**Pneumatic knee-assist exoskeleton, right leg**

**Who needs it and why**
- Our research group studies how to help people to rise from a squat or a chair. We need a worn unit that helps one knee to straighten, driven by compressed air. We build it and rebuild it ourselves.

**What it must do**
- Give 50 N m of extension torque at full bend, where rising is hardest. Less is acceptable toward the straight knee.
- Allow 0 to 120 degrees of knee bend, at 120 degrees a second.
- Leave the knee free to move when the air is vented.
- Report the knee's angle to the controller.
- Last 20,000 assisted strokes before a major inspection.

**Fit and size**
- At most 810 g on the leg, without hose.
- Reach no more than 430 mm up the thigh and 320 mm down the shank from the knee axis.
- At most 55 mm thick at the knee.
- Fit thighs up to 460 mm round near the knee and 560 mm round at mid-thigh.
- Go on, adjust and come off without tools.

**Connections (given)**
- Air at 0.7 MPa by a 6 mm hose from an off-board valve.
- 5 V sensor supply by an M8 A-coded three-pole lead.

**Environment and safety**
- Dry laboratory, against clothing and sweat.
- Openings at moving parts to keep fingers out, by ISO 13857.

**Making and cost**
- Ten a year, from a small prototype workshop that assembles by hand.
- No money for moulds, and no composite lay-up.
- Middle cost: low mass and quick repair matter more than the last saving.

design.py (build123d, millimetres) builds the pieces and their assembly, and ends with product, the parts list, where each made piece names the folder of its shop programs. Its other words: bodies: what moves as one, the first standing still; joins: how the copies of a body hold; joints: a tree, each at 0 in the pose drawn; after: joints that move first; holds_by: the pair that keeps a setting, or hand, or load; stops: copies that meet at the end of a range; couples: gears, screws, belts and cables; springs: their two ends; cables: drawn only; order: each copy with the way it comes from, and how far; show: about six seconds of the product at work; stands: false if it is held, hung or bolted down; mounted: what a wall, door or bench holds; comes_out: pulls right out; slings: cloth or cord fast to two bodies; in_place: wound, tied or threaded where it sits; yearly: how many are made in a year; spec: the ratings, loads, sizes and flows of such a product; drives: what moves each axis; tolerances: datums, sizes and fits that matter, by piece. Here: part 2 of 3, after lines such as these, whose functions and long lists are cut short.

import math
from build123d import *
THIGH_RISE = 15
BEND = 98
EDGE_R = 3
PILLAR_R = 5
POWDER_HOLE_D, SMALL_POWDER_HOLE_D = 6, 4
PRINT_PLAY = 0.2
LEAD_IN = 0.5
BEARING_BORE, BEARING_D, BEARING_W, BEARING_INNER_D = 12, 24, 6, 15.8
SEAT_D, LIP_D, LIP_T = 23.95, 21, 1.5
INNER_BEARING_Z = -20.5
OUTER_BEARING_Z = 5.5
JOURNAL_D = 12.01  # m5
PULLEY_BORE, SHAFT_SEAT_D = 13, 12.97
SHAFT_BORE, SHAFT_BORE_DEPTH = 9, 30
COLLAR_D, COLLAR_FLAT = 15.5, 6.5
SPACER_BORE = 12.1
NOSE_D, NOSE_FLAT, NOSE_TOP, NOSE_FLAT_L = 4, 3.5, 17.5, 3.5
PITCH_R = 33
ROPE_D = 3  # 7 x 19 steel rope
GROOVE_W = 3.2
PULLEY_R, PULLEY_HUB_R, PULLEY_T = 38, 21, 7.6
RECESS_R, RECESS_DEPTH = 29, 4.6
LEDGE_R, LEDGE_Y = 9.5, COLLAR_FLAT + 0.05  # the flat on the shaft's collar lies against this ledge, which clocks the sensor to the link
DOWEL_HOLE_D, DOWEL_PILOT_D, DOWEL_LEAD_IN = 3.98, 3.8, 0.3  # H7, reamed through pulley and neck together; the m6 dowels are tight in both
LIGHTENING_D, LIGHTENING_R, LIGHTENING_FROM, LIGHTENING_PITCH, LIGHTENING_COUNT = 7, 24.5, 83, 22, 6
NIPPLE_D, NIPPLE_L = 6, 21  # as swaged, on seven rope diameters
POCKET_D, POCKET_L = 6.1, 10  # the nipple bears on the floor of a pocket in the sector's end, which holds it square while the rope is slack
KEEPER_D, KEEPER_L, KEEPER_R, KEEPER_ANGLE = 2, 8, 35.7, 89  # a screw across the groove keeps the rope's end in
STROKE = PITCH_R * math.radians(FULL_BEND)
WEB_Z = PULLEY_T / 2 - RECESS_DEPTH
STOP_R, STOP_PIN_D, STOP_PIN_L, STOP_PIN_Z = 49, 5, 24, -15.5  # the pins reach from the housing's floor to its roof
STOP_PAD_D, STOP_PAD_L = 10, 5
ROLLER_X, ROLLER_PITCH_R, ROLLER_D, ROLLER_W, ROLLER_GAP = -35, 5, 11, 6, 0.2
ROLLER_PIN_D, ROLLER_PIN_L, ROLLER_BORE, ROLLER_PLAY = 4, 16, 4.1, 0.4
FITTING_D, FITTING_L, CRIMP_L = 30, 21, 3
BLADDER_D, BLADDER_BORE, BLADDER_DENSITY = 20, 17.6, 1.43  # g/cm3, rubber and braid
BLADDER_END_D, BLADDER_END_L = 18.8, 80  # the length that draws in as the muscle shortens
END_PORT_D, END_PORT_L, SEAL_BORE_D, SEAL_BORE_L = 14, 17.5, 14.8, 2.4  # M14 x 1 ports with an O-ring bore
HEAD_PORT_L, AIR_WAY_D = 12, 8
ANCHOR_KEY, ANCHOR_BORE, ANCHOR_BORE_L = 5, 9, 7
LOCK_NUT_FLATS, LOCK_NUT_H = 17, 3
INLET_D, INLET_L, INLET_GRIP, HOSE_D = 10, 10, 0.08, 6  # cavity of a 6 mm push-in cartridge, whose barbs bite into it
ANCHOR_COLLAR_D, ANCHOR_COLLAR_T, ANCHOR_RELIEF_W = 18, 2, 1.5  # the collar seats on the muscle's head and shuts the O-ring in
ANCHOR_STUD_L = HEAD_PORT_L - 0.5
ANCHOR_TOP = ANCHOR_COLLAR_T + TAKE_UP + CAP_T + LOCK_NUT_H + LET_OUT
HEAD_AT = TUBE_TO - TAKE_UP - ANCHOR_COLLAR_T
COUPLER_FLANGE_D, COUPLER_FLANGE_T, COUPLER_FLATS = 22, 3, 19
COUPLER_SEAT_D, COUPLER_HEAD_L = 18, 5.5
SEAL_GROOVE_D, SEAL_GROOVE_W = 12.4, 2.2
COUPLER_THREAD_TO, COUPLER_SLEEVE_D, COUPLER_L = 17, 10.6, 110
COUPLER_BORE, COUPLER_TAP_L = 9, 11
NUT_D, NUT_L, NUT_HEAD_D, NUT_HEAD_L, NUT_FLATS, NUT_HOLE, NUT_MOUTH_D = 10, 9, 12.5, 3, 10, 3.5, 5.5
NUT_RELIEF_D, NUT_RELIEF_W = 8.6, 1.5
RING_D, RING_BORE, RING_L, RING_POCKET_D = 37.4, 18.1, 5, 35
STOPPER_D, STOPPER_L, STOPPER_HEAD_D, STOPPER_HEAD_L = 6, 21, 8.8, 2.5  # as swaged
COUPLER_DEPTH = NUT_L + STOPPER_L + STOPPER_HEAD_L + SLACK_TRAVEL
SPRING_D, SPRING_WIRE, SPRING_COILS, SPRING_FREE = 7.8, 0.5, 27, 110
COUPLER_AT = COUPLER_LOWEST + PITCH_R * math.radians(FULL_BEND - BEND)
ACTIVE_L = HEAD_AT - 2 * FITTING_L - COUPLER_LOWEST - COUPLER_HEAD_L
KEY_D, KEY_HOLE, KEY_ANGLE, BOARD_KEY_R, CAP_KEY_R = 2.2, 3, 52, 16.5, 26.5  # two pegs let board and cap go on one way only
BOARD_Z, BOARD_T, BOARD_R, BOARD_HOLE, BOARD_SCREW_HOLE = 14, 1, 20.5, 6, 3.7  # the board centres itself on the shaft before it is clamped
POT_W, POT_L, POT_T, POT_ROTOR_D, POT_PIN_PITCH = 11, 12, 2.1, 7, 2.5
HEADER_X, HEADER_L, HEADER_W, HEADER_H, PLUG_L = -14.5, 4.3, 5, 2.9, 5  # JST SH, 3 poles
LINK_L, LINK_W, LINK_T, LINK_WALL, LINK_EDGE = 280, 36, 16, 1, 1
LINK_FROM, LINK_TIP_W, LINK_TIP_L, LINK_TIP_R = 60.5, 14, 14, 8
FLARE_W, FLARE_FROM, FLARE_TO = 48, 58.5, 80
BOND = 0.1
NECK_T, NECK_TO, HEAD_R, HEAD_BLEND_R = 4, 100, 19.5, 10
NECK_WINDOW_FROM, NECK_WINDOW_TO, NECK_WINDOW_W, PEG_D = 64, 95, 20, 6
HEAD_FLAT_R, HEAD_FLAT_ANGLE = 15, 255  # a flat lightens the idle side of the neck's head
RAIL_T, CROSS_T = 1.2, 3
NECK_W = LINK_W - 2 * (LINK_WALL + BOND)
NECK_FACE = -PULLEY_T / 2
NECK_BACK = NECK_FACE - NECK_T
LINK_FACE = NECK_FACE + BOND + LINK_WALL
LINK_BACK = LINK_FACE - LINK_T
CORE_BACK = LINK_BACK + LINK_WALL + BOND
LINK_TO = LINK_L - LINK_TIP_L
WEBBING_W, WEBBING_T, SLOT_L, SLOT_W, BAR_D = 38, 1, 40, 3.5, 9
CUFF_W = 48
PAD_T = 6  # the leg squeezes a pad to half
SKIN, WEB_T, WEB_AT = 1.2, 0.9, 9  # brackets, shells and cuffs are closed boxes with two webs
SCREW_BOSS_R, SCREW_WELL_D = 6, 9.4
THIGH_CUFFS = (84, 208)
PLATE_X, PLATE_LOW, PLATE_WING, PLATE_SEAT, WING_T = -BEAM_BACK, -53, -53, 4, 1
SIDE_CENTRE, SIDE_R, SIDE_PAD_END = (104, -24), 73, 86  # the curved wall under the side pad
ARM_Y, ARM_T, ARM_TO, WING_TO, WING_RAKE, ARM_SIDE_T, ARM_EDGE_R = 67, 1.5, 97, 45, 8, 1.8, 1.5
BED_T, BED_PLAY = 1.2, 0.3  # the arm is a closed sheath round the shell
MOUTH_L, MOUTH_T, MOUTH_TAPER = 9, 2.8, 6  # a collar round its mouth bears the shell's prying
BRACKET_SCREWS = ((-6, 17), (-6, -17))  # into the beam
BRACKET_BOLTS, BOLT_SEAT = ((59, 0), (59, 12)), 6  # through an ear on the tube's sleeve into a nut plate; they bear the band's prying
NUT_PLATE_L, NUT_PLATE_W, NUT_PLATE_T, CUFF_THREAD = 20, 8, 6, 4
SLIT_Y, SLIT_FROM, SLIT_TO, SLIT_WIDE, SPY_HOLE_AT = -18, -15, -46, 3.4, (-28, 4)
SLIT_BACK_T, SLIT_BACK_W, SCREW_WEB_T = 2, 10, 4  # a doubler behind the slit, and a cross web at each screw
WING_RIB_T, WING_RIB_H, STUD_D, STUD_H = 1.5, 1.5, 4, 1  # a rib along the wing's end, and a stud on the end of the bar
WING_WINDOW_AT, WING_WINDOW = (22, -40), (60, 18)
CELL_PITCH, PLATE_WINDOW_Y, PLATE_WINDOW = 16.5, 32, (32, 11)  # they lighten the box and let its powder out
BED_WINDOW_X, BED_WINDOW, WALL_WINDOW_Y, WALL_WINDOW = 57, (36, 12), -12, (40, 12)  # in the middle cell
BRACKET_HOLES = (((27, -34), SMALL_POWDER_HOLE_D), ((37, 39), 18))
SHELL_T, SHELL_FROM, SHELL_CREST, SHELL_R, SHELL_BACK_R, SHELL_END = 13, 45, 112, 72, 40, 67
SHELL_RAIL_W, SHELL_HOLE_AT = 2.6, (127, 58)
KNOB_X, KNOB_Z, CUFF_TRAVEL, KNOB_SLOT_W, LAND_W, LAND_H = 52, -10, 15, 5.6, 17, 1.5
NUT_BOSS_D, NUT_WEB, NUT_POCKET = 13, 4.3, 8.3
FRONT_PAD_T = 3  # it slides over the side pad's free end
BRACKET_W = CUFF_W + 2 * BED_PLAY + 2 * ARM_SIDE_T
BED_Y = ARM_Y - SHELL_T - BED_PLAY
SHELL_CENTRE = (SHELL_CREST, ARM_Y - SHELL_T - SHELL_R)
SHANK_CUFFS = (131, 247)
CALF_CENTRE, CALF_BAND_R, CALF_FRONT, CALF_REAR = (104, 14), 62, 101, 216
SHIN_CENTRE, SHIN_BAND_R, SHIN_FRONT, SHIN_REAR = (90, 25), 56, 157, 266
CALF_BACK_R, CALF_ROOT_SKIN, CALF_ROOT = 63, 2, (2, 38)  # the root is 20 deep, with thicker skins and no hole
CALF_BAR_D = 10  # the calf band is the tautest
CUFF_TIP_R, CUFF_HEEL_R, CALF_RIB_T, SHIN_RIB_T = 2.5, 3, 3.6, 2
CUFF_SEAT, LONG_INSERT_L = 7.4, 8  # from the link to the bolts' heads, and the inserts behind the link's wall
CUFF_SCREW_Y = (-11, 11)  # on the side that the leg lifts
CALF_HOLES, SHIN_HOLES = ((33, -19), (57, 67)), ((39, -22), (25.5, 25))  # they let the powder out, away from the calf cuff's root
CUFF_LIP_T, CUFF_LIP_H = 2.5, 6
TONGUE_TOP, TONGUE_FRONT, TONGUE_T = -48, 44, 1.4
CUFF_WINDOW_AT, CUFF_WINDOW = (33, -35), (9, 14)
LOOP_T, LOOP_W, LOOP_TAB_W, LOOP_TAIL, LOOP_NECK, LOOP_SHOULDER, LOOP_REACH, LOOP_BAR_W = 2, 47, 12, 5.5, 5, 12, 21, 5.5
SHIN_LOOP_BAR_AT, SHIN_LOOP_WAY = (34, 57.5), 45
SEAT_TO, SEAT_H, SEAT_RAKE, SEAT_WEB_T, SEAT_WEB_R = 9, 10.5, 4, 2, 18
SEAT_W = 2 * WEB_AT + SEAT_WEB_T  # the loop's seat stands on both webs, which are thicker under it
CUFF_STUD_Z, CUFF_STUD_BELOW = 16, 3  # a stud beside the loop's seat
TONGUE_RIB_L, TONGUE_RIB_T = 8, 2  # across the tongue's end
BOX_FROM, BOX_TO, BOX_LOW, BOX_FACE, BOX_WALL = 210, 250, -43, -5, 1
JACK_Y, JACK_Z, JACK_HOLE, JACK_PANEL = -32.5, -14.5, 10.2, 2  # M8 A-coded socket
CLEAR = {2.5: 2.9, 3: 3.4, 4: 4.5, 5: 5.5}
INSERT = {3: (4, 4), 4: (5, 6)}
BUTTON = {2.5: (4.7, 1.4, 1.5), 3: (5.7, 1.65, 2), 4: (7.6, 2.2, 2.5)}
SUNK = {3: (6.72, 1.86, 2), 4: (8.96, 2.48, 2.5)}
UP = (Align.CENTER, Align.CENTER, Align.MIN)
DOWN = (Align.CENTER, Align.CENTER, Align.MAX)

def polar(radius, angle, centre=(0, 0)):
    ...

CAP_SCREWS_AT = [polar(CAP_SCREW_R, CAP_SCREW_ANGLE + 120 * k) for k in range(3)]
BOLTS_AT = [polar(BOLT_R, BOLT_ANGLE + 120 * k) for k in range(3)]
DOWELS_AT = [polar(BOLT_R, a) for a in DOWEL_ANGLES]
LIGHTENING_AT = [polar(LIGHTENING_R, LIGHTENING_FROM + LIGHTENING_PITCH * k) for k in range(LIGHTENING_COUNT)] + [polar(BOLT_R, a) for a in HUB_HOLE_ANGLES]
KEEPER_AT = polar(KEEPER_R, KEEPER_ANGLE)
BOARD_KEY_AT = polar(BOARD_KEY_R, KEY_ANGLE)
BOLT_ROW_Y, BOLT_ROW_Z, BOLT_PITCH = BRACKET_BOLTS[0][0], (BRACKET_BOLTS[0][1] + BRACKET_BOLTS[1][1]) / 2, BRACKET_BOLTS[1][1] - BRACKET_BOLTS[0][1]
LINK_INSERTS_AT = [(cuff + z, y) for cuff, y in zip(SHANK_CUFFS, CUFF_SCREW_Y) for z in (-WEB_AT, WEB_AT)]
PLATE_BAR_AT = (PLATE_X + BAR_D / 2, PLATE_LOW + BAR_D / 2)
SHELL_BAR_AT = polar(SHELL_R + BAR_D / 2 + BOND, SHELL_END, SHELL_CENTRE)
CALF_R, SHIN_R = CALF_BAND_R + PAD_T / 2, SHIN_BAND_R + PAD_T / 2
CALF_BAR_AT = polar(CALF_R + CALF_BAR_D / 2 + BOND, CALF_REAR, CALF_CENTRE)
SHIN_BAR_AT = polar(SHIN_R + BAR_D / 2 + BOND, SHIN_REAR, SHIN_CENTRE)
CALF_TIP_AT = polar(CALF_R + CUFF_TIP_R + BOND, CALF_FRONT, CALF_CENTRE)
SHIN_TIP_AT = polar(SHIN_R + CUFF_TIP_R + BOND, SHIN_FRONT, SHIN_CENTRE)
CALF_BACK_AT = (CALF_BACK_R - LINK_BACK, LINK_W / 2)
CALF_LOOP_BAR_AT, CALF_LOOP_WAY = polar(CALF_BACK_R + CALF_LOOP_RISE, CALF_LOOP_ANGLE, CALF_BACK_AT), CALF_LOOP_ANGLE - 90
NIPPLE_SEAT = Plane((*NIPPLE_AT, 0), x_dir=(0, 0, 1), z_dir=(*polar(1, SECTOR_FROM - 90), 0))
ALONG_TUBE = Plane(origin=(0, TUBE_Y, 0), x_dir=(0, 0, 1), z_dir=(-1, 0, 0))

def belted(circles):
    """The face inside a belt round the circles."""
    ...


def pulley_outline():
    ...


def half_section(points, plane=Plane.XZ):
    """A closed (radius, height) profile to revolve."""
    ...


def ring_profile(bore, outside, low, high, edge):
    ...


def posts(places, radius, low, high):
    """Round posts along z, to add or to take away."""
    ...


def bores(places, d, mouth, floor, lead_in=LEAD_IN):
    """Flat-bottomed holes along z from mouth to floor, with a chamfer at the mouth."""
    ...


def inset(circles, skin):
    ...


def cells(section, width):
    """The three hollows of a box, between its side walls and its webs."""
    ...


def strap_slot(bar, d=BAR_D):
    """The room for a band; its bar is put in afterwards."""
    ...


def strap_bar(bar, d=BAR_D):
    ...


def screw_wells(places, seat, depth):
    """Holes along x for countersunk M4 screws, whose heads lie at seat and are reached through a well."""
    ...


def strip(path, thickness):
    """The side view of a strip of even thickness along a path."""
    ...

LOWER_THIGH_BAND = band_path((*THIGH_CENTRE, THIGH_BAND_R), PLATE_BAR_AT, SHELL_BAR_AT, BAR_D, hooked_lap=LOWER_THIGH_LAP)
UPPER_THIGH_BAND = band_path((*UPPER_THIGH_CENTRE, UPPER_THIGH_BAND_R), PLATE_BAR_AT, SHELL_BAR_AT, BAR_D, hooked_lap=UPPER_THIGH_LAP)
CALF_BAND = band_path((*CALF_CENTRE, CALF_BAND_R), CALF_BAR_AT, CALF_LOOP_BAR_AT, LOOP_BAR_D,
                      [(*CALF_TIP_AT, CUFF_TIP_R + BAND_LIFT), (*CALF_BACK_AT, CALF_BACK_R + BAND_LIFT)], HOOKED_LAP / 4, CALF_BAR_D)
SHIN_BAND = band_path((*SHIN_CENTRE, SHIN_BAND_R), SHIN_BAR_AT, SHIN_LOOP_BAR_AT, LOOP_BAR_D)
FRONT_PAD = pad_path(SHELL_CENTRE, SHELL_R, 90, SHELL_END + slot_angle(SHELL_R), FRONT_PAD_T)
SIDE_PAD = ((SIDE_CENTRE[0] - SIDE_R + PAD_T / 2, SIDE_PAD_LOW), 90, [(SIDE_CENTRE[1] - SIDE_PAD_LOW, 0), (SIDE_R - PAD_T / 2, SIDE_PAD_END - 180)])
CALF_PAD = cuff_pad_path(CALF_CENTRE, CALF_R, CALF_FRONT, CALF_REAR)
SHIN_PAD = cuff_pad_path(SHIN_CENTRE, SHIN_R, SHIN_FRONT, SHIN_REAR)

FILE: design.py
def make_anchor():
    """A collar between two threads. The stud stops short of the port's floor, so the collar closes its mouth, at z = 0."""
    thread, groove, collar, floor = END_PORT_D / 2, SEAL_GROOVE_D / 2, ANCHOR_COLLAR_D / 2, ANCHOR_BORE_L - ANCHOR_STUD_L
    relief_end = ANCHOR_COLLAR_T + ANCHOR_RELIEF_W
    with BuildPart() as anchor:
        revolve(half_section([(0, -ANCHOR_STUD_L), (thread - 0.7, -ANCHOR_STUD_L), (thread, 0.7 - ANCHOR_STUD_L), (thread, -SEAL_GROOVE_W), (groove, -SEAL_GROOVE_W), (groove, 0),
                              (collar, 0), (collar, ANCHOR_COLLAR_T), (groove, ANCHOR_COLLAR_T), (groove, relief_end),
                              (thread, relief_end), (thread, ANCHOR_TOP - 0.7), (thread - 0.7, ANCHOR_TOP), (0, ANCHOR_TOP)]), Axis.Z)
        add(bores([(0, 0)], INLET_D, ANCHOR_TOP, ANCHOR_TOP - INLET_L - LEAD_IN, 0.3) + posts([(0, 0)], ANCHOR_BORE / 2, -ANCHOR_STUD_L, floor), mode=Mode.SUBTRACT)
        with BuildSketch(Plane.XY.offset(floor)):
            RegularPolygon(ANCHOR_KEY / 2, 6, major_radius=False)
        extrude(amount=ANCHOR_TOP - floor, mode=Mode.SUBTRACT)
    return anchor.part


def make_muscle_head():
    """The muscle's fixed fitting, with its axial port."""
    with BuildPart() as head:
        revolve(half_section(ring_profile(AIR_WAY_D, FITTING_D, -FITTING_L, 0, 1)), Axis.Z)
        add(posts([(0, 0)], END_PORT_D / 2, -HEAD_PORT_L, 0) + posts([(0, 0)], SEAL_BORE_D / 2, -SEAL_BORE_L, 0), mode=Mode.SUBTRACT)
        add(posts([(0, 0)], BLADDER_D / 2, -FITTING_L, CRIMP_L - FITTING_L), mode=Mode.SUBTRACT)
    return head.part


def make_muscle_bladder():
    length, room = ACTIVE_L - STROKE - 2, BLADDER_END_L
    with BuildPart() as bladder:
        revolve(half_section([(BLADDER_BORE / 2, CRIMP_L), (BLADDER_D / 2, CRIMP_L), (BLADDER_D / 2, -length), (BLADDER_END_D / 2 + 0.1, -length),
                              (BLADDER_END_D / 2 + 0.1, room - length), (BLADDER_BORE / 2, room - length)]), Axis.Z)
    return bladder.part


def make_muscle_bladder_end():
    with BuildPart() as bladder:
        revolve(half_section(ring_profile(BLADDER_BORE, BLADDER_END_D, -CRIMP_L, BLADDER_END_L, 0.2)), Axis.Z)
    return bladder.part


def make_muscle_foot():
    """The muscle's free fitting, with its axial port."""
    with BuildPart() as foot:
        revolve(half_section(ring_profile(END_PORT_D - 1, FITTING_D, 0, FITTING_L, 1)), Axis.Z)
        add(posts([(0, 0)], END_PORT_D / 2, 0, END_PORT_L) + posts([(0, 0)], SEAL_BORE_D / 2, 0, SEAL_BORE_L), mode=Mode.SUBTRACT)
        add(posts([(0, 0)], BLADDER_END_D / 2, FITTING_L - CRIMP_L, FITTING_L), mode=Mode.SUBTRACT)
    return foot.part


def make_coupler():
    """A closed sleeve that reaches into the muscle; the stopper and its spring slide in it."""
    flange, seat, thread, sleeve = COUPLER_FLANGE_D / 2, COUPLER_SEAT_D / 2, END_PORT_D / 2, COUPLER_SLEEVE_D / 2
    groove_end = COUPLER_HEAD_L + SEAL_GROOVE_W
    with BuildPart() as coupler:
        revolve(half_section([(0, 0), (flange - LEAD_IN, 0), (flange, LEAD_IN), (flange, COUPLER_FLANGE_T), (seat, COUPLER_FLANGE_T), (seat, COUPLER_HEAD_L),
                              (SEAL_GROOVE_D / 2, COUPLER_HEAD_L), (SEAL_GROOVE_D / 2, groove_end), (thread, groove_end), (thread, COUPLER_THREAD_TO - 1),
                              (sleeve, COUPLER_THREAD_TO), (sleeve, COUPLER_L - 1), (sleeve - 1, COUPLER_L), (0, COUPLER_L)]), Axis.Z)
        add(posts([(0, 0)], COUPLER_BORE / 2, 0, COUPLER_DEPTH) + posts([(0, 0)], NUT_D / 2, 0, COUPLER_TAP_L), mode=Mode.SUBTRACT)
        with Locations((0, COUPLER_FLATS / 2 + 2, 0), (0, -COUPLER_FLATS / 2 - 2, 0)):  # spanner flats
            Box(COUPLER_FLANGE_D, 4, COUPLER_FLANGE_T, align=UP, mode=Mode.SUBTRACT)
    return coupler.part


def make_coupler_nut():
    head, thread, mouth = NUT_HEAD_D / 2, NUT_D / 2, (NUT_MOUTH_D - NUT_HOLE) / 2
    with BuildPart() as nut:
        revolve(half_section([(NUT_HOLE / 2, mouth - NUT_HEAD_L), (NUT_MOUTH_D / 2, -NUT_HEAD_L), (head - 0.3, -NUT_HEAD_L), (head, 0.3 - NUT_HEAD_L), (head, 0),
                              (NUT_RELIEF_D / 2, 0), (NUT_RELIEF_D / 2, NUT_RELIEF_W), (thread, NUT_RELIEF_W), (thread, NUT_L - 0.7), (thread - 0.7, NUT_L), (NUT_HOLE / 2, NUT_L)]), Axis.Z)
        with Locations((0, NUT_FLATS / 2 + 2, 0), (0, -NUT_FLATS / 2 - 2, 0)):  # spanner flats
            Box(NUT_HEAD_D, 4, NUT_HEAD_L, align=DOWN, mode=Mode.SUBTRACT)
    return nut.part


def make_guide_ring():
    web = COUPLER_HEAD_L - COUPLER_FLANGE_T
    with BuildPart() as ring:
        revolve(half_section(ring_profile(RING_BORE, RING_D, 0, RING_L, LEAD_IN)), Axis.Z)
        add(posts([(0, 0)], RING_POCKET_D / 2, web, RING_L), mode=Mode.SUBTRACT)
    return ring.part


def make_rope_stopper():
    nose, head, top = STOPPER_D / 2, STOPPER_HEAD_D / 2, STOPPER_L + STOPPER_HEAD_L
    with BuildPart() as stopper:
        revolve(half_section([(ROPE_D / 2, 0), (nose - 0.3, 0), (nose, 0.3), (nose, STOPPER_L), (head, STOPPER_L), (head, top - 0.3), (head - 0.3, top), (ROPE_D / 2, top)]), Axis.Z)
    return stopper.part


def make_slack_spring():
    with BuildPart() as spring:
        Cylinder(SPRING_D / 2, STOPPER_L, align=UP)
        Cylinder(SPRING_D / 2 - SPRING_WIRE, STOPPER_L, align=UP, mode=Mode.SUBTRACT)
    return spring.part


# ---------------------------------------------------------------- knee

def rope_groove(pitch_r, rim_r):
    """Section of a round-bottomed groove that holds the rope's centre on pitch_r."""
    with BuildSketch(Plane.XZ) as groove:
        with Locations((pitch_r - ROPE_D / 2, 0)):
            SlotOverall(rim_r - pitch_r + 2 * GROOVE_W, GROOVE_W, align=(Align.MIN, Align.CENTER))
    return groove.sketch


def make_guide_roller():
    with BuildPart() as roller:
        revolve(half_section(ring_profile(ROLLER_BORE, ROLLER_D, -ROLLER_W / 2, ROLLER_W / 2, 0.2)), Axis.Z)
        revolve(rope_groove(ROLLER_PITCH_R, ROLLER_D / 2), Axis.Z, mode=Mode.SUBTRACT)
    return roller.part


def make_pulley():
    top = PULLEY_T / 2
    with BuildPart() as pulley:
        extrude(pulley_outline(), top, both=True)
        revolve(rope_groove(PITCH_R, PULLEY_R), Axis.Z, mode=Mode.SUBTRACT)
        with BuildSketch(NIPPLE_SEAT):
            Circle(POCKET_D / 2)
        extrude(amount=NIPPLE_L, mode=Mode.SUBTRACT)
        add(posts([(0, 0)], RECESS_R, WEB_Z, top), mode=Mode.SUBTRACT)
        with BuildSketch(Plane.XY.offset(WEB_Z)):  # ledge for the shaft's flat
            Circle(LEDGE_R)
            with Locations((0, LEDGE_Y)):
                Rectangle(2 * LEDGE_R, LEDGE_R, align=(Align.CENTER, Align.MIN), mode=Mode.INTERSECT)
        extrude(amount=RECESS_DEPTH)
        with Locations(*[(*place, WEB_Z) for place in BOLTS_AT]):
            CounterSinkHole(CLEAR[3] / 2, SUNK[3][0] / 2, counter_sink_angle=90)
        for places, d in (([(0, 0)], PULLEY_BORE), (LIGHTENING_AT, LIGHTENING_D), ([KEEPER_AT], KEEPER_D)):
            add(posts(places, d / 2, -top, top), mode=Mode.SUBTRACT)
        add(bores(DOWELS_AT, DOWEL_HOLE_D, WEB_Z, -top, DOWEL_LEAD_IN), mode=Mode.SUBTRACT)
    return pulley.part


def make_rope_nipple():
    with BuildPart() as nipple:
        revolve(half_section(ring_profile(ROPE_D, NIPPLE_D, 0, NIPPLE_L, 0.2)), Axis.Z)
    return nipple.part


def make_knee_shaft():
    journal, seat, collar, nose = JOURNAL_D / 2, SHAFT_SEAT_D / 2, COLLAR_D / 2, NOSE_D / 2
    low, top = INNER_BEARING_Z, OUTER_BEARING_Z + BEARING_W
    with BuildPart() as shaft:
        revolve(half_section([(0, low), (journal - LEAD_IN, low), (journal, low + LEAD_IN), (journal, NECK_BACK), (seat, NECK_BACK + LEAD_IN), (seat, WEB_Z),
                              (collar, WEB_Z), (collar, OUTER_BEARING_Z), (journal, OUTER_BEARING_Z), (journal, top - LEAD_IN), (journal - LEAD_IN, top),
                              (nose, top), (nose, NOSE_TOP - 0.3), (nose - 0.3, NOSE_TOP), (0, NOSE_TOP)]), Axis.Z)
        add(posts([(0, 0)], SHAFT_BORE / 2, low, low + SHAFT_BORE_DEPTH), mode=Mode.SUBTRACT)
        with Locations((0, NOSE_FLAT - nose, NOSE_TOP)):  # the flat turns the potentiometer's 4 mm D rotor
            Box(2 * NOSE_D, NOSE_D, NOSE_FLAT_L, align=(Align.CENTER, Align.MIN, Align.MAX), mode=Mode.SUBTRACT)
        with Locations((0, COLLAR_FLAT, WEB_Z)):  # parallel to it, the flat for the pulley's ledge
            Box(COLLAR_D, COLLAR_D, OUTER_BEARING_Z - WEB_Z, align=(Align.CENTER, Align.MIN, Align.MIN), mode=Mode.SUBTRACT)
    return shaft.part


def make_spacer():
    with BuildPart() as spacer:
        revolve(half_section(ring_profile(SPACER_BORE, COLLAR_D, 0, NECK_BACK - INNER_BEARING_Z - BEARING_W, 0.3)), Axis.Z)
    return spacer.part


def make_stop_pad():
    with BuildPart() as pad:
        Cylinder(STOP_PAD_D / 2, STOP_PAD_L, align=UP)
        Cylinder(STOP_PIN_D / 2, STOP_PAD_L, align=UP, mode=Mode.SUBTRACT)
    return pad.part


def make_sensor_board():
    with BuildPart() as board:
        with BuildSketch():
            Circle(BOARD_R)
            Circle(BOARD_HOLE / 2, mode=Mode.SUBTRACT)
            with Locations(*CAP_SCREWS_AT):
                Circle(BOARD_SCREW_HOLE / 2, mode=Mode.SUBTRACT)
            with Locations(BOARD_KEY_AT):
                Circle(KEY_HOLE / 2, mode=Mode.SUBTRACT)
        extrude(amount=BOARD_T)
    return board.part


# ---------------------------------------------------------------- shank link and cuffs

def mirrored(flank):
    return [*[(x, -y) for x, y in flank], *flank[::-1]]

def make_shank_link():
    with BuildPart() as link:
        with BuildSketch(Plane.YZ.offset(LINK_FROM)):
            with Locations((0, LINK_FACE - LINK_T / 2)):
                RectangleRounded(LINK_W, LINK_T, LINK_EDGE)
                Rectangle(LINK_W - 2 * LINK_WALL, LINK_T - 2 * LINK_WALL, mode=Mode.SUBTRACT)
        extrude(amount=LINK_TO - LINK_FROM)
        add(posts(LINK_INSERTS_AT, CLEAR[4] / 2, LINK_BACK, CORE_BACK), mode=Mode.SUBTRACT)
    return link.part


def neck_outline():
    """It is solid from the head to the tube, where the cuffs twist it and bend it sideways."""
    with BuildSketch() as outline:
        Rectangle(NECK_TO, NECK_W, align=(Align.MIN, Align.CENTER))
        Circle(HEAD_R)
        fillet(outline.vertices().filter_by_position(Axis.X, 1, HEAD_R - 1), HEAD_BLEND_R)
        fillet(outline.vertices().group_by(Axis.X)[-1], NECK_T / 2)
        with Locations((NECK_WINDOW_FROM, 0)):
            SlotOverall(NECK_WINDOW_TO - NECK_WINDOW_FROM, NECK_WINDOW_W, align=(Align.MIN, Align.CENTER), mode=Mode.SUBTRACT)
        with PolarLocations(HEAD_FLAT_R, 1, HEAD_FLAT_ANGLE):
            Rectangle(HEAD_R, 2 * HEAD_R, align=(Align.MIN, Align.CENTER), mode=Mode.SUBTRACT)
    return outline.sketch


def make_link_neck():
    with BuildPart() as neck:
        extrude(neck_outline(), NECK_T, dir=(0, 0, 1))
        for places, d in (([(0, 0)], PULLEY_BORE), (DOWELS_AT, DOWEL_HOLE_D), (BOLTS_AT, 3)):
            add(posts(places, d / 2, 0, NECK_T), mode=Mode.SUBTRACT)
    return neck.part


def link_ladder(start, end, inserts):
    """Two rails that lie in the link's tube. At each insert a cross wall takes the screw's pull to the tube's corners."""
    with BuildPart() as ladder:
        with BuildSketch(Plane.XY.offset(CORE_BACK)):
            with Locations(*[(start, side * (NECK_W - RAIL_T) / 2) for side in (-1, 1)]):
                Rectangle(end - start, RAIL_T, align=(Align.MIN, Align.CENTER))
            with Locations(*[(x, 0) for x, _ in inserts]):
                Rectangle(CROSS_T, NECK_W)
        extrude(amount=NECK_FACE - CORE_BACK)
        add(posts(inserts, PILLAR_R, CORE_BACK, CORE_BACK + LONG_INSERT_L + 1))
        add(posts(inserts, INSERT[4][0] / 2, CORE_BACK, CORE_BACK + LONG_INSERT_L + 1), mode=Mode.SUBTRACT)
    return ladder.part


def make_link_core():
    """It forms the link's flare, beds the neck in the tube, pegs it there, and holds the calf cuff's inserts."""
    inserts, flank, peg_at = LINK_INSERTS_AT[:2], LINK_W / 2 + BOND, (NECK_WINDOW_TO - PEG_D / 2 - BOND, 0)
    with BuildPart() as core:
        with BuildSketch(Plane.XY.offset(LINK_BACK)):
            Polygon(*mirrored([(FLARE_FROM, FLARE_W / 2), (LINK_FROM + 1, FLARE_W / 2), (FLARE_TO, flank + 0.8)]), align=None)
            with Locations((LINK_FROM, 0)):
                Rectangle(FLARE_TO, 2 * flank, align=(Align.MIN, Align.CENTER), mode=Mode.SUBTRACT)
        extrude(amount=LINK_T, dir=(0, 0, 1))
        with BuildSketch(Plane.XY.offset(LINK_BACK + SKIN)):  # the flare is hollow toward the tube
            Polygon(*mirrored([(LINK_FROM + 1, FLARE_W / 2 - SKIN), (FLARE_TO - 2 * SKIN, flank)]), align=None)
        extrude(amount=LINK_T - 2 * SKIN, dir=(0, 0, 1), mode=Mode.SUBTRACT)
        add(link_ladder(LINK_FROM, inserts[1][0] + CROSS_T / 2, inserts))
        with Locations((*peg_at, CORE_BACK)):
            Box(RAIL_T, NECK_W, NECK_BACK - CORE_BACK, align=UP)
        with Locations((NECK_TO + BOND, 0, NECK_BACK - BOND)):  # the neck's bed
            Box(NECK_TO, NECK_W + 2 * BOND, LINK_T, align=(Align.MAX, Align.CENTER, Align.MIN), mode=Mode.SUBTRACT)
        add(posts([peg_at], PEG_D / 2, CORE_BACK, NECK_FACE))
    return core.part


def make_link_tip():
    """It closes the tube, and holds the shin cuff's inserts."""
    inserts, half = LINK_INSERTS_AT[2:], LINK_W / 2
    with BuildPart() as tip:
        with BuildSketch(Plane.XY.offset(LINK_BACK)) as outline:
            Polygon(*mirrored([(LINK_TO, half), (LINK_TO + 3, half), (LINK_L, LINK_TIP_W / 2)]), align=None)
            fillet(outline.vertices().group_by(Axis.X)[-1], LINK_TIP_R)
            fillet(outline.vertices().group_by(Axis.X)[1], LINK_TIP_R / 2)
        extrude(amount=LINK_T, dir=(0, 0, 1))
        fillet([edge for edge in tip.edges().filter_by(Plane.XY) if edge.center().X > LINK_TO + 1], LINK_EDGE)
        with BuildSketch(Plane.XY.offset(LINK_BACK + SKIN)):
            Polygon(*mirrored([(LINK_TO, NECK_W / 2 - RAIL_T), (LINK_TO + 3, NECK_W / 2 - RAIL_T), (LINK_L - 2 * SKIN, LINK_TIP_W / 2)]), align=None)
        extrude(amount=LINK_T - 2 * SKIN, dir=(0, 0, 1), mode=Mode.SUBTRACT)
        add(link_ladder(inserts[0][0] - CROSS_T / 2, LINK_TO, inserts))
    return tip.part


def side_plane(x):
    """Sketch plane of a cuff's plate: across it run the cuff's y and z."""
    return Plane.YZ.offset(x)


def thigh_room(margin=0):
    """The room for the thigh and its side pad."""
    with BuildSketch() as room:
        with Locations(SIDE_CENTRE):
            Circle(SIDE_R + margin)
            Rectangle(2 * (SIDE_R + margin), SIDE_R, align=(Align.CENTER, Align.MAX))
    return room.sketch


def bracket_cells():
    """The hollows between the bracket's plate, the shell's bed and the curved wall; they spare bosses for the beam's screws and the slit's doubler."""
    with BuildPart() as hollows:
        with BuildSketch() as section:
            with Locations((PLATE_X + SKIN, BED_Y - BED_T)):
                Rectangle(ARM_TO - MOUTH_L - PLATE_X - SKIN, BED_Y - BED_T - PLATE_BAR_AT[1], align=(Align.MIN, Align.MAX))
            add(thigh_room(SKIN), mode=Mode.SUBTRACT)
            with Locations(PLATE_BAR_AT):
                Circle(BAR_D / 2 + SLOT_W + SKIN, mode=Mode.SUBTRACT)
        add(cells(section.sketch, BRACKET_W))
        with Locations(*[(PLATE_X, y, math.copysign(BRACKET_W / 2 + WEB_AT, z) / 2) for y, z in BRACKET_SCREWS]):
            Box(SIDE_R, SCREW_WEB_T, BRACKET_W / 2 - WEB_AT, align=(Align.MIN, Align.CENTER, Align.CENTER), mode=Mode.SUBTRACT)
        with Locations(*[Location((PLATE_X, y, z), (0, 90, 0)) for y, z in BRACKET_SCREWS]):
            Cylinder(SCREW_BOSS_R, SIDE_R, align=UP, mode=Mode.SUBTRACT)
        with Locations((PLATE_X + SKIN, SLIT_Y, -WEB_AT)):
            Box(SLIT_BACK_T, SLIT_BACK_W, BRACKET_W, align=(Align.MIN, Align.CENTER, Align.MAX), mode=Mode.SUBTRACT)
    return hollows.part


def shell_way():
    """The inside of the bracket's arm. The long lead-in of its roof lets the shell bear in the middle of the collar."""
    with BuildPart() as way:
        with BuildSketch():
            Polygon((PLATE_X + SKIN, BED_Y), (ARM_TO - LEAD_IN, BED_Y), (ARM_TO + LEAD_IN, BED_Y - 2 * LEAD_IN), (ARM_TO + LEAD_IN, ARM_Y + LEAD_IN),
                    (ARM_TO - MOUTH_L / 2, ARM_Y), (PLATE_X + SKIN, ARM_Y), align=None)
        extrude(amount=CUFF_W / 2 + BED_PLAY, both=True)
    return way.part


def make_thigh_bracket():
    top, half, low = ARM_Y + ARM_T, BRACKET_W / 2, PLATE_BAR_AT[1]
    with BuildPart() as bracket:
        # the box that follows the thigh, and the collar round the mouth of its arm
        with Locations((PLATE_X, top, 0)):
            Box(ARM_TO - PLATE_X, top - low, BRACKET_W, align=(Align.MIN, Align.MAX, Align.CENTER))
        fillet(bracket.edges().filter_by(Axis.X).group_by(Axis.Y)[-1].sort_by(Axis.Z)[-1], ARM_EDGE_R)
        for x, grown in ((ARM_TO - MOUTH_L - MOUTH_TAPER, -SKIN / 2), (ARM_TO - MOUTH_L, MOUTH_T), (ARM_TO, MOUTH_T)):
            with BuildSketch(side_plane(x)):
                with Locations((top + grown, 0)):
                    RectangleRounded(top + grown, BRACKET_W + 2 * grown, ARM_EDGE_R + grown, align=(Align.MAX, Align.CENTER))
        loft(ruled=True)
        extrude(thigh_room(), BRACKET_W, both=True, mode=Mode.SUBTRACT)
        add([bracket_cells(), shell_way()], mode=Mode.SUBTRACT)
        add(posts([PLATE_BAR_AT], BAR_D / 2, -half, half) + posts([PLATE_BAR_AT], STUD_D / 2, half, half + STUD_H))
        add(strap_slot(PLATE_BAR_AT), mode=Mode.SUBTRACT)
        add(strap_bar(PLATE_BAR_AT))
        # wing toward the hip, its flange and its rib
        with BuildSketch(side_plane(PLATE_X)) as wing:
            Polygon((low, PLATE_WING), (top, PLATE_WING), (top, -half), (low, -half), align=None)
            fillet(wing.vertices().group_by(Axis.X)[0].sort_by(Axis.Y)[0], EDGE_R)
            with Locations(WING_WINDOW_AT):
                RectangleRounded(*WING_WINDOW, 5, mode=Mode.SUBTRACT)
        extrude(amount=WING_T, dir=(1, 0, 0))
        with BuildSketch(Plane.XZ.offset(-top)):
            Polygon((PLATE_X, PLATE_WING), (WING_TO - WING_RAKE, PLATE_WING), (WING_TO, -half), (PLATE_X, -half), align=None)
        extrude(amount=WING_T, dir=(0, -1, 0))
        with Locations((PLATE_X, top, PLATE_WING)):
            Box(WING_TO - WING_RAKE - PLATE_X, WING_RIB_H, WING_RIB_T, align=Align.MIN)
        # raised land round the knob's slot
        with BuildSketch(Plane.XZ.offset(-top)):
            with Locations((KNOB_X, KNOB_Z)):
                RectangleRounded(2 * CUFF_TRAVEL + LAND_W, LAND_W, EDGE_R)
        extrude(amount=LAND_H, dir=(0, 1, 0))
        with BuildSketch(Plane.XZ.offset(-ARM_Y)):
            with Locations((KNOB_X, KNOB_Z)):
                SlotOverall(2 * CUFF_TRAVEL + KNOB_THREAD, KNOB_SLOT_W)
        extrude(amount=ARM_T + LAND_H, dir=(0, 1, 0), mode=Mode.SUBTRACT)
        # block round the bolts, which are driven through the arm's mouth
        with Locations((PLATE_X, BED_Y, BOLT_ROW_Z)):
            Box(BOLT_SEAT, ARM_Y - BED_Y, BOLT_PITCH + 2 * SCREW_BOSS_R + 2, align=(Align.MIN, Align.MIN, Align.CENTER))
        add(screw_wells(BRACKET_SCREWS, PLATE_X + PLATE_SEAT, PLATE_SEAT) + screw_wells(BRACKET_BOLTS, PLATE_X + BOLT_SEAT, BOLT_SEAT), mode=Mode.SUBTRACT)
        # slit, windows and holes, which also let the powder out
        with BuildSketch(side_plane(PLATE_X)):
            with Locations((SLIT_Y, (SLIT_FROM + SLIT_TO) / 2)):
                SlotOverall(SLIT_FROM - SLIT_TO, SLIT_WIDE, rotation=90)
            with Locations(SPY_HOLE_AT):
                Circle(SMALL_POWDER_HOLE_D / 2)
            with Locations(*[(PLATE_WINDOW_Y, k * CELL_PITCH) for k in (-1, 0, 1)]):
                SlotOverall(*PLATE_WINDOW)
        extrude(amount=SKIN, dir=(1, 0, 0), mode=Mode.SUBTRACT)
        with BuildSketch(side_plane(PLATE_X + SKIN)):
            with Locations((WALL_WINDOW_Y, 0)):
                SlotOverall(*WALL_WINDOW)
        extrude(amount=SIDE_R, dir=(1, 0, 0), mode=Mode.SUBTRACT)
        with BuildSketch(Plane.XZ.offset(-BED_Y)):
            with Locations((BED_WINDOW_X, 0)):
                SlotOverall(*BED_WINDOW)
        extrude(amount=BED_T, mode=Mode.SUBTRACT)
        add([hole for at, d in BRACKET_HOLES for hole in posts([at], d / 2, -half, half)], mode=Mode.SUBTRACT)
    return bracket.part


def shell_outline(heel, skin=0):
    """The shell from the side, or its hollow: straight in the bracket's arm, then tapering round the thigh to its bar."""
    return belted([(heel + 1, ARM_Y - SHELL_T + skin + 1, 1), *inset([(*SHELL_CENTRE, -SHELL_R), (*SHELL_BAR_AT, BAR_D / 2), (SHELL_CREST, ARM_Y - SHELL_BACK_R, SHELL_BACK_R)], skin),
                   (heel + 1, ARM_Y - skin - 1, 1)])


def shell_hollows():
    """They are open at the heel. They spare thicker side walls, which bear in the bracket's arm."""
    with BuildPart() as hollows:
        with BuildSketch() as section:
            add(shell_outline(PLATE_X, SKIN))
            with Locations(SHELL_BAR_AT):
                Circle(BAR_D / 2 + SLOT_W + SKIN, mode=Mode.SUBTRACT)
        add(cells(section.sketch, CUFF_W))
        with Locations(*[(0, 0, side * (CUFF_W - SHELL_RAIL_W) / 2) for side in (-1, 1)]):
            Box(SHELL_CREST, ARM_Y, SHELL_RAIL_W, align=(Align.MIN, Align.MIN, Align.CENTER), mode=Mode.SUBTRACT)
    return hollows.part


def make_front_shell():
    with BuildPart() as shell:
        extrude(shell_outline(SHELL_FROM), CUFF_W / 2, dir=(0, 0, 1), both=True)
        add(shell_hollows(), mode=Mode.SUBTRACT)
        add(strap_slot(SHELL_BAR_AT), mode=Mode.SUBTRACT)
        add(strap_bar(SHELL_BAR_AT))
        add(posts([SHELL_HOLE_AT], SMALL_POWDER_HOLE_D / 2, -CUFF_W / 2, CUFF_W / 2), mode=Mode.SUBTRACT)
        # boss with the captive nut's pocket
        with BuildSketch(Plane.XZ.offset(-ARM_Y)):
            with Locations((KNOB_X, KNOB_Z)):
                Circle(NUT_BOSS_D / 2)
        extrude(amount=NUT_WEB + M5_NUT_H)
        with BuildSketch(Plane.XZ.offset(NUT_WEB - ARM_Y)):
            with Locations((KNOB_X, KNOB_Z)):
                RegularPolygon(NUT_POCKET / 2, 6, major_radius=False)
        extrude(amount=SHELL_T, mode=Mode.SUBTRACT)
        with Locations(Location((KNOB_X, ARM_Y, KNOB_Z), (90, 0, 0))):
            Cylinder(CLEAR[KNOB_THREAD] / 2, 2 * KNOB_STUD, mode=Mode.SUBTRACT)
    return shell.part


def nut_plate_outline():
    with BuildSketch() as outline:
        RectangleRounded(NUT_PLATE_L, NUT_PLATE_W, 1)
    return outline.sketch


def make_nut_plate():
    with BuildPart() as plate:
        extrude(nut_plate_outline(), NUT_PLATE_T)
        with Locations((0, 0, NUT_PLATE_T)):
            with GridLocations(BOLT_PITCH, 1, 2, 1):
                Hole(CUFF_THREAD / 2)
    return plate.part


def loop_seat(bar, way):
    """Where a strap loop lies: the origin at its screw, x toward its bar, z away from the cuff."""
    return Plane((*polar(LOOP_T / 2, way - 90, polar(-LOOP_REACH, way, bar)), 0), x_dir=(*polar(1, way), 0), z_dir=(*polar(1, way + 90), 0))


LOOP_SEATS = (loop_seat(CALF_LOOP_BAR_AT, CALF_LOOP_WAY), loop_seat(SHIN_LOOP_BAR_AT, SHIN_LOOP_WAY))
CUFF_HEEL_X = CUFF_HEEL_R - LINK_BACK
CUFF_FLANK = LINK_W / 2 + PRINT_PLAY


def cuff_hollows(outline, bar, bar_d, screws, seat, rib, root):
    """The hollows of a shank cuff, which spare the bosses of its screws; between the heights root its skins are thicker."""
    with BuildPart() as hollows:
        with BuildSketch() as section:
            add(belted(inset(outline, SKIN)))
            if root:
                with Locations((0, root[0])):
                    Rectangle(CALF_R, root[1] - root[0], align=Align.MIN, mode=Mode.SUBTRACT)
                add(belted(inset(outline, CALF_ROOT_SKIN)))
            with Locations(bar):
                Circle(bar_d / 2 + SLOT_W + SKIN, mode=Mode.SUBTRACT)
        add(cells(section.sketch, CUFF_W))
        with Locations(*[Location((0, y, z), (0, 90, 0)) for y, z in screws]):
            Cylinder(SCREW_BOSS_R, CALF_R, align=UP, mode=Mode.SUBTRACT)
        with Locations(*[(0, (y - math.copysign(CUFF_FLANK + 2 * CUFF_LIP_T, y)) / 2, z) for y, z in screws]):  # from the screws to the link's far edge the webs are thicker
            Box(CALF_R, abs(screws[0][0]) + CUFF_FLANK + 2 * CUFF_LIP_T, rib, align=(Align.MIN, Align.CENTER, Align.CENTER), mode=Mode.SUBTRACT)
        with Locations(seat):
            Cylinder(PILLAR_R, INSERT[4][1] + 2, align=DOWN, mode=Mode.SUBTRACT)
        with Locations(*[seat.origin + (0, 0, z) for z in (-WEB_AT, WEB_AT)]):
            Cylinder(SEAT_WEB_R, SEAT_WEB_T, mode=Mode.SUBTRACT)
    return hollows.part


def shank_cuff(centre, radius, bar, bar_d, tip, back, screw_y, seat, holes, rib, root=None):
    """A curved box between the link and the leg."""
    face, half, lip_y = -LINK_BACK, CUFF_W / 2, CUFF_FLANK + CUFF_LIP_T
    outline = [(CUFF_HEEL_X, -lip_y, CUFF_HEEL_R), (*bar, bar_d / 2), (*centre, -radius), (*tip, CUFF_TIP_R), back]
    screws = [(screw_y, z) for z in (-WEB_AT, WEB_AT)]
    with BuildPart() as cuff:
        # tongue that runs up the link
        with BuildSketch(Plane.XY.offset(TONGUE_TOP)):
            with Locations(centre):
                Circle(radius + 2 * TONGUE_T)
            with Locations((face, CUFF_FLANK)):
                Rectangle(radius, TONGUE_FRONT - CUFF_FLANK, align=Align.MIN, mode=Mode.INTERSECT)
                Rectangle(radius / 2, SKIN, align=Align.MIN)
            with Locations(centre):
                Circle(radius + TONGUE_T, mode=Mode.SUBTRACT)
        extrude(amount=-TONGUE_TOP - half)
        with BuildSketch(side_plane(face)):
            with Locations(CUFF_WINDOW_AT):
                RectangleRounded(*CUFF_WINDOW, 4)
        extrude(amount=radius, dir=(1, 0, 0), mode=Mode.SUBTRACT)
        # box, lips that take the link's flanks, and the seat of the strap loop
        extrude(Pos(0, 0, -half) * belted(outline), CUFF_W, dir=(0, 0, 1))
        with Locations(*[(face + SKIN, y, TONGUE_TOP) for y in (CUFF_FLANK, -lip_y)]):
            Box(CUFF_LIP_H + SKIN, CUFF_LIP_T, half - TONGUE_TOP, align=(Align.MAX, Align.MIN, Align.MIN))
        with Locations((face + SKIN, CUFF_FLANK, TONGUE_TOP)):
            Box(CUFF_LIP_H + SKIN, TONGUE_RIB_L, TONGUE_RIB_T, align=(Align.MAX, Align.MIN, Align.MIN))
        with BuildSketch(Plane(seat.location * Rot(90, 0, 0))):
            Polygon((-LOOP_TAIL, 0), (-LOOP_TAIL, -SEAT_H), (SEAT_TO + SEAT_RAKE, -SEAT_H / 2), (SEAT_TO, 0), align=None)
        extrude(amount=SEAT_W / 2, both=True)
        with Locations(Pos(0, 0, CUFF_STUD_Z) * seat.offset(-CUFF_STUD_BELOW).location):
            Cylinder(STUD_D / 2, SEAT_H - CUFF_STUD_BELOW - STUD_D / 2, align=DOWN)
        add(cuff_hollows(outline, bar, bar_d, screws, seat, rib, root), mode=Mode.SUBTRACT)
        with Locations(seat):
            Cylinder(INSERT[4][0] / 2, INSERT[4][1] + 1, align=DOWN, mode=Mode.SUBTRACT)
        add(screw_wells(screws, face + CUFF_SEAT, CUFF_SEAT), mode=Mode.SUBTRACT)
        add(strap_slot(bar, bar_d), mode=Mode.SUBTRACT)
        add(strap_bar(bar, bar_d))
        add(posts(holes, SMALL_POWDER_HOLE_D / 2, -half, half), mode=Mode.SUBTRACT)
    return cuff.part


def make_shank_cuff():
    return shank_cuff(CALF_CENTRE, CALF_R, CALF_BAR_AT, CALF_BAR_D, CALF_TIP_AT, (*CALF_BACK_AT, CALF_BACK_R), CUFF_SCREW_Y[0], LOOP_SEATS[0], CALF_HOLES, CALF_RIB_T, CALF_ROOT)


def make_shin_cuff():
    heel = (CUFF_HEEL_X, CUFF_FLANK + CUFF_LIP_T, CUFF_HEEL_R)
    return shank_cuff(SHIN_CENTRE, SHIN_R, SHIN_BAR_AT, BAR_D, SHIN_TIP_AT, heel, CUFF_SCREW_Y[1], LOOP_SEATS[1], SHIN_HOLES, SHIN_RIB_T)


def make_strap_loop():
    """It lies in line with its band, so that the pull stays in its plane."""
    flank = [(-LOOP_TAIL, LOOP_TAB_W / 2), (LOOP_NECK, LOOP_TAB_W / 2), (LOOP_SHOULDER, LOOP_W / 2), (LOOP_REACH + LOOP_BAR_W / 2, LOOP_W / 2)]
    with BuildPart() as loop:
        with BuildSketch() as outline:
            Polygon(*mirrored(flank), align=None)
            fillet(outline.vertices(), EDGE_R)
            with Locations((LOOP_REACH - (LOOP_BAR_W + SLOT_W) / 2, 0)):
                RectangleRounded(SLOT_W, SLOT_L, 1, mode=Mode.SUBTRACT)
            Circle(CLEAR[4] / 2, mode=Mode.SUBTRACT)
        extrude(amount=LOOP_T, dir=(0, 0, 1))
    return loop.part


def band(path):
    with BuildPart() as webbing:
        extrude(strip(path, WEBBING_T), WEBBING_W / 2, dir=(0, 0, 1), both=True)
    return webbing.part


def make_lower_thigh_band():
    return band(LOWER_THIGH_BAND)


def make_upper_thigh_band():
    return band(UPPER_THIGH_BAND)


def make_calf_band():
    return band(CALF_BAND)


def make_shin_band():
    return band(SHIN_BAND)


def pad(path, width, thickness=PAD_T):
    with BuildPart() as foam:
        extrude(strip(path, thickness), width / 2, dir=(0, 0, 1), both=True)
    return foam.part


def make_front_pad():
    return pad(FRONT_PAD, CUFF_W, FRONT_PAD_T)


def make_side_pad():
    return pad(SIDE_PAD, CUFF_W)


def make_calf_pad():
    return pad(CALF_PAD, CUFF_W)


def make_shin_pad():
    return pad(SHIN_PAD, CUFF_W)


# ---------------------------------------------------------------- bought parts

KNOB_D, KNOB_H, KNOB_HUB_D, KNOB_HUB_H, KNOB_THREAD, KNOB_PITCH, KNOB_STUD, KNOB_CORE_D, KNOB_CORE_L = 25, 16, 12, 8, 5, 0.8, 16, 6, 10  # DIN 6336
M5_NUT_FLATS, M5_NUT_H, WASHER_D, WASHER_BORE, WASHER_T = 8, 4.7, 15, 5.3, 1
INLET_BORE, INLET_COLLAR_D, INLET_COLLAR_H, INLET_SLEEVE_D, INLET_SLEEVE_L, INLET_BARB = HOSE_D + 0.2, 9.5, 2, 8, 4, 0.4
INLET_SEAL_BORE, INLET_SEAL_CORD, INLET_SEAL_Z, INLET_GROOVE_D, INLET_GROOVE_W = 8.5, 1, -7.5, 8.5, 1.4  # the cartridge's own ring
JACK_THREAD, JACK_MATE, JACK_FLANGE_D, JACK_FLANGE_T, JACK_TAIL, JACK_CUP, JACK_CORE_D = 10, 8, 13, 3, 12, 3, 5.4
JACK_POLES = [polar(1.7, 30 + 120 * k) for k in range(3)]
O_RING_BORE, O_RING_CORD = 12, 1.5


def make_button_screw(d, length):
    head_d, head_h, key = BUTTON[d]
    with BuildPart() as screw:
        with BuildSketch(Plane.XZ):
            with BuildLine():
                Polyline((key * 0.6, head_h), (0, head_h), (0, -length), (0.4 * d, -length), (d / 2, 0.1 * d - length), (d / 2, 0), (head_d / 2, 0), (head_d / 2, 0.15 * head_h))
                RadiusArc((head_d / 2, 0.15 * head_h), (key * 0.6, head_h), -0.6 * head_d)
            make_face()
        revolve(axis=Axis.Z)
        with BuildSketch(Plane.XY.offset(head_h)):
            RegularPolygon(key / 2, 6, major_radius=False)
        extrude(amount=-0.6 * head_h, mode=Mode.SUBTRACT)
    return screw.part


def make_countersunk_screw(d, length):
    head_d, head_h, key = SUNK[d]
    with BuildPart() as screw:
        revolve(half_section([(0, 0), (0, -length), (0.4 * d, -length), (d / 2, 0.1 * d - length), (d / 2, -head_h), (head_d / 2, 0)]), Axis.Z)
        with BuildSketch():
            RegularPolygon(key / 2, 6, major_radius=False)
        extrude(amount=-0.6 * head_h, mode=Mode.SUBTRACT)
    return screw.part


def make_keeper_screw():
    with BuildPart() as screw:
        Cylinder(1.9, KEEPER_D, align=UP)
        Cylinder(KEEPER_D / 2, KEEPER_L, align=DOWN)
        with BuildSketch(Plane.XY.offset(KEEPER_D)):
            RegularPolygon(0.75, 6, major_radius=False)
        extrude(amount=-1, mode=Mode.SUBTRACT)
    return screw.part


def make_tapping_screw():
    with BuildPart() as screw:
        revolve(half_section([(0, -9.5), (0.3, -9.5), (1.45, -7.2), (1.45, 0), (2.75, 0), (2.75, 1.4), (1.8, 2.4), (0, 2.4)]), Axis.Z)
        with Locations((0, 0, 2.4)):
            Box(2.8, 0.6, 2, mode=Mode.SUBTRACT)
            Box(0.6, 2.8, 2, mode=Mode.SUBTRACT)
    return screw.part


def make_insert(d, length):
    outside = INSERT[d][0]
    with BuildPart() as insert:
        Cylinder(outside / 2, length, align=DOWN)
        Cylinder(d / 2, length, align=DOWN, mode=Mode.SUBTRACT)
    return insert.part


def make_dowel(d, length):
    with BuildPart() as dowel:
        revolve(half_section(ring_profile(0, d, 0, length, d / 10)), Axis.Z)
    return dowel.part


def make_nut():
    with BuildPart() as nut:
        with BuildSketch():
            RegularPolygon(M5_NUT_FLATS / 2, 6, major_radius=False)
            Circle(KNOB_THREAD / 2, mode=Mode.SUBTRACT)
        extrude(amount=M5_NUT_H)
    return nut.part


def make_washer():
    with BuildPart() as washer:
        Cylinder(WASHER_D / 2, WASHER_T, align=UP)
        Cylinder(WASHER_BORE / 2, WASHER_T, align=UP, mode=Mode.SUBTRACT)
    return washer.part


def make_o_ring(bore=O_RING_BORE, cord=O_RING_CORD):
    with BuildPart() as ring:
        Torus((bore + cord) / 2, cord / 2)
    return ring.part


def make_inner_ring():
    with BuildPart() as ring:
        Cylinder(BEARING_INNER_D / 2, BEARING_W, align=UP)
        Cylinder(BEARING_BORE / 2, BEARING_W, align=UP, mode=Mode.SUBTRACT)
    return ring.part


def make_outer_ring():
    seal, race, gap = 0.3, LIP_D / 2 - 0.3, BEARING_INNER_D / 2 + 0.05
    with BuildPart() as ring:
        revolve(half_section([(gap, seal), (race, seal), (race, 0), (BEARING_D / 2, 0), (BEARING_D / 2, BEARING_W), (race, BEARING_W), (race, BEARING_W - seal), (gap, BEARING_W - seal)]), Axis.Z)
    return ring.part


def make_star_knob():
    with BuildPart() as knob:
        with BuildSketch(Plane.XY.offset(KNOB_HUB_H)) as star:
            Circle(KNOB_D / 2)
            with PolarLocations(KNOB_D * 0.56, 7):
                Circle(KNOB_D * 0.15, mode=Mode.SUBTRACT)
            fillet(star.vertices(), KNOB_D * 0.06)
        extrude(amount=KNOB_H - KNOB_HUB_H)
        with Locations((0, 0, KNOB_H - KNOB_D * 0.9)):
            Sphere(KNOB_D * 0.9, mode=Mode.INTERSECT)
        fillet(knob.faces().sort_by(Axis.Z)[-1].edges(), KNOB_D * 0.03)
        Cylinder(KNOB_HUB_D / 2, KNOB_HUB_H, align=UP)
        Cylinder(KNOB_CORE_D / 2, KNOB_CORE_L, align=UP, mode=Mode.SUBTRACT)
    return knob.part


def make_knob_stud():
    with BuildPart() as stud:
        Cylinder(KNOB_CORE_D / 2, KNOB_CORE_L, align=UP)
        Cylinder(KNOB_THREAD / 2, KNOB_STUD, align=DOWN)
        chamfer(stud.edges().sort_by(Axis.Z)[0], LEAD_IN)
    return stud.part


def make_lock_nut():
    with BuildPart() as nut:
        with BuildSketch():
            RegularPolygon(LOCK_NUT_FLATS / 2, 6, major_radius=False)
            Circle(END_PORT_D / 2, mode=Mode.SUBTRACT)
        extrude(amount=LOCK_NUT_H)
    return nut.part


def make_inlet_body():
    with BuildPart() as body:
        revolve(half_section(ring_profile(INLET_BORE, INLET_D + INLET_GRIP, -INLET_L, 0, 0.3)), Axis.Z)
        add(posts([(0, 0)], INLET_SLEEVE_D / 2, -INLET_SLEEVE_L - 1, 0), mode=Mode.SUBTRACT)
        add(posts([(0, 0)], INLET_SLEEVE_D / 2 + INLET_BARB, -INLET_SLEEVE_L - 1, 1 - INLET_SLEEVE_L), mode=Mode.SUBTRACT)
        with BuildSketch(Plane.XY.offset(INLET_SEAL_Z)):
            Circle(INLET_D)
            Circle(INLET_GROOVE_D / 2, mode=Mode.SUBTRACT)
        extrude(amount=INLET_GROOVE_W / 2, both=True, mode=Mode.SUBTRACT)
    return body.part


def make_inlet_collar():
    bore, sleeve = INLET_BORE / 2, INLET_SLEEVE_D / 2 - 0.05
    with BuildPart() as collar:
        revolve(half_section([(bore, -INLET_SLEEVE_L), (sleeve, -INLET_SLEEVE_L), (sleeve + INLET_BARB, 1 - INLET_SLEEVE_L), (sleeve, 1 - INLET_SLEEVE_L), (sleeve, INLET_COLLAR_H / 2),
                              (INLET_COLLAR_D / 2, INLET_COLLAR_H / 2), (INLET_COLLAR_D / 2, INLET_COLLAR_H), (bore, INLET_COLLAR_H)]), Axis.Z)
    return collar.part


def make_potentiometer():
    with BuildPart() as body:
        with BuildSketch():
            RectangleRounded(POT_W, POT_L, 2)
            Circle(POT_ROTOR_D / 2 + 0.05, mode=Mode.SUBTRACT)
        extrude(amount=POT_T)
        with Locations(*[(k * POT_PIN_PITCH, -POT_L / 2, 0) for k in (-1, 0, 1)], (0, POT_L / 2, 0)):  # solder tabs
            Box(1, 3, 0.3, align=UP)
    return body.part


def make_potentiometer_rotor():
    with BuildPart() as rotor:
        with BuildSketch() as hole:
            Circle(NOSE_D / 2 + 0.02)
            with Locations((0, NOSE_FLAT - NOSE_D / 2 + 0.02)):
                Rectangle(2 * NOSE_D, NOSE_D, align=(Align.CENTER, Align.MIN), mode=Mode.SUBTRACT)
        Cylinder(POT_ROTOR_D / 2, POT_T, align=UP)
        extrude(hole.sketch, POT_T, mode=Mode.SUBTRACT)
    return rotor.part


def make_sensor_header():
    with BuildPart() as header:
        Box(HEADER_L, HEADER_W, HEADER_H, align=UP)
        with Locations((-HEADER_L / 2, 0, HEADER_H / 2)):
            Box(PLUG_L, HEADER_W - 1, HEADER_H - 1, mode=Mode.SUBTRACT)
    return header.part


def make_sensor_plug():
    with BuildPart() as plug:
        with Locations((-HEADER_L / 2, 0, HEADER_H / 2)):
            Box(PLUG_L, HEADER_W - 1, HEADER_H - 1)
            Box(PLUG_L / 2, HEADER_W, HEADER_H - 0.2, align=(Align.MAX, Align.CENTER, Align.CENTER))
    return plug.part


def make_socket_shell():
    with BuildPart() as shell:
        add(posts([(0, 0)], JACK_THREAD / 2, -JACK_TAIL, 0))
        Cylinder(JACK_FLANGE_D / 2, JACK_FLANGE_T, align=UP)
        chamfer(shell.faces().sort_by(Axis.Z)[-1].edges(), 0.4)
        Cylinder(JACK_MATE / 2, 3 * JACK_TAIL, mode=Mode.SUBTRACT)
    return shell.part

def make_socket_insert():
    with BuildPart() as insert:
        add(posts([(0, 0)], JACK_MATE / 2 - 0.03, -JACK_TAIL, JACK_FLANGE_T - 7))
        add(posts([(0, 0)], JACK_CORE_D / 2, -JACK_TAIL, JACK_FLANGE_T - 0.5))
        with Locations((0, JACK_CORE_D / 2, JACK_FLANGE_T)):  # keyway of the A coding
            Box(0.9, 0.7, 14, mode=Mode.SUBTRACT)
        add(posts(JACK_POLES, 0.5, JACK_FLANGE_T - 7, JACK_FLANGE_T), mode=Mode.SUBTRACT)
        add(posts(JACK_POLES, 0.7, -JACK_TAIL - JACK_CUP, -JACK_TAIL))  # solder cups
    return insert.part


def make_socket_nut():
    with BuildPart() as nut:
        with BuildSketch(Plane.XY.offset(-JACK_PANEL)):
            RegularPolygon(6, 6, major_radius=False)
            Circle(JACK_THREAD / 2 + 0.04, mode=Mode.SUBTRACT)
        extrude(amount=-2.5)
    return nut.part


# ---------------------------------------------------------------- places

SHANK_LEAN = math.radians(THIGH_RISE + BEND - 90)
KNEE_HEIGHT = (SHANK_CUFFS[1] + WEBBING_W / 2) * math.cos(SHANK_LEAN) + (SHIN_CENTRE[1] + SHIN_BAND_R + 1.5 * WEBBING_T + PRINT_PLAY) * math.sin(SHANK_LEAN)
THIGH = Pos(0, 0, KNEE_HEIGHT) * Rot(90, 0, 0) * Rot(0, 0, -THIGH_RISE)
SHANK = THIGH * Rot(0, 0, -BEND)
MUSCLE = THIGH * ALONG_TUBE.location
COUPLER = MUSCLE * Pos(0, 0, COUPLER_AT)
ANCHOR = MUSCLE * Pos(0, 0, HEAD_AT)
NIPPLE = SHANK * NIPPLE_SEAT.location
JACK = THIGH * Pos(-BOX_TO, JACK_Y, JACK_Z) * Rot(0, -90, 0) * Rot(0, 0, 90)
BOARD_TOP = BOARD_Z + BOARD_T
THIGH_CUFF = [THIGH * Pos(-x, 0, 0) * Rot(0, 90, 0) for x in THIGH_CUFFS]
SHANK_CUFF = [SHANK * Pos(x, 0, 0) * Rot(0, 90, 0) for x in SHANK_CUFFS]
LOOP = [cuff * seat.location for cuff, seat in zip(SHANK_CUFF, LOOP_SEATS)]
KNOB = [cuff * Pos(KNOB_X, ARM_Y + ARM_T + LAND_H, KNOB_Z) * Rot(-90, 0, 0) for cuff in THIGH_CUFF]
FLIP = Rot(180, 0, 0)
INWARD = Rot(0, 90, 0)
OUTWARD = Rot(0, -90, 0)
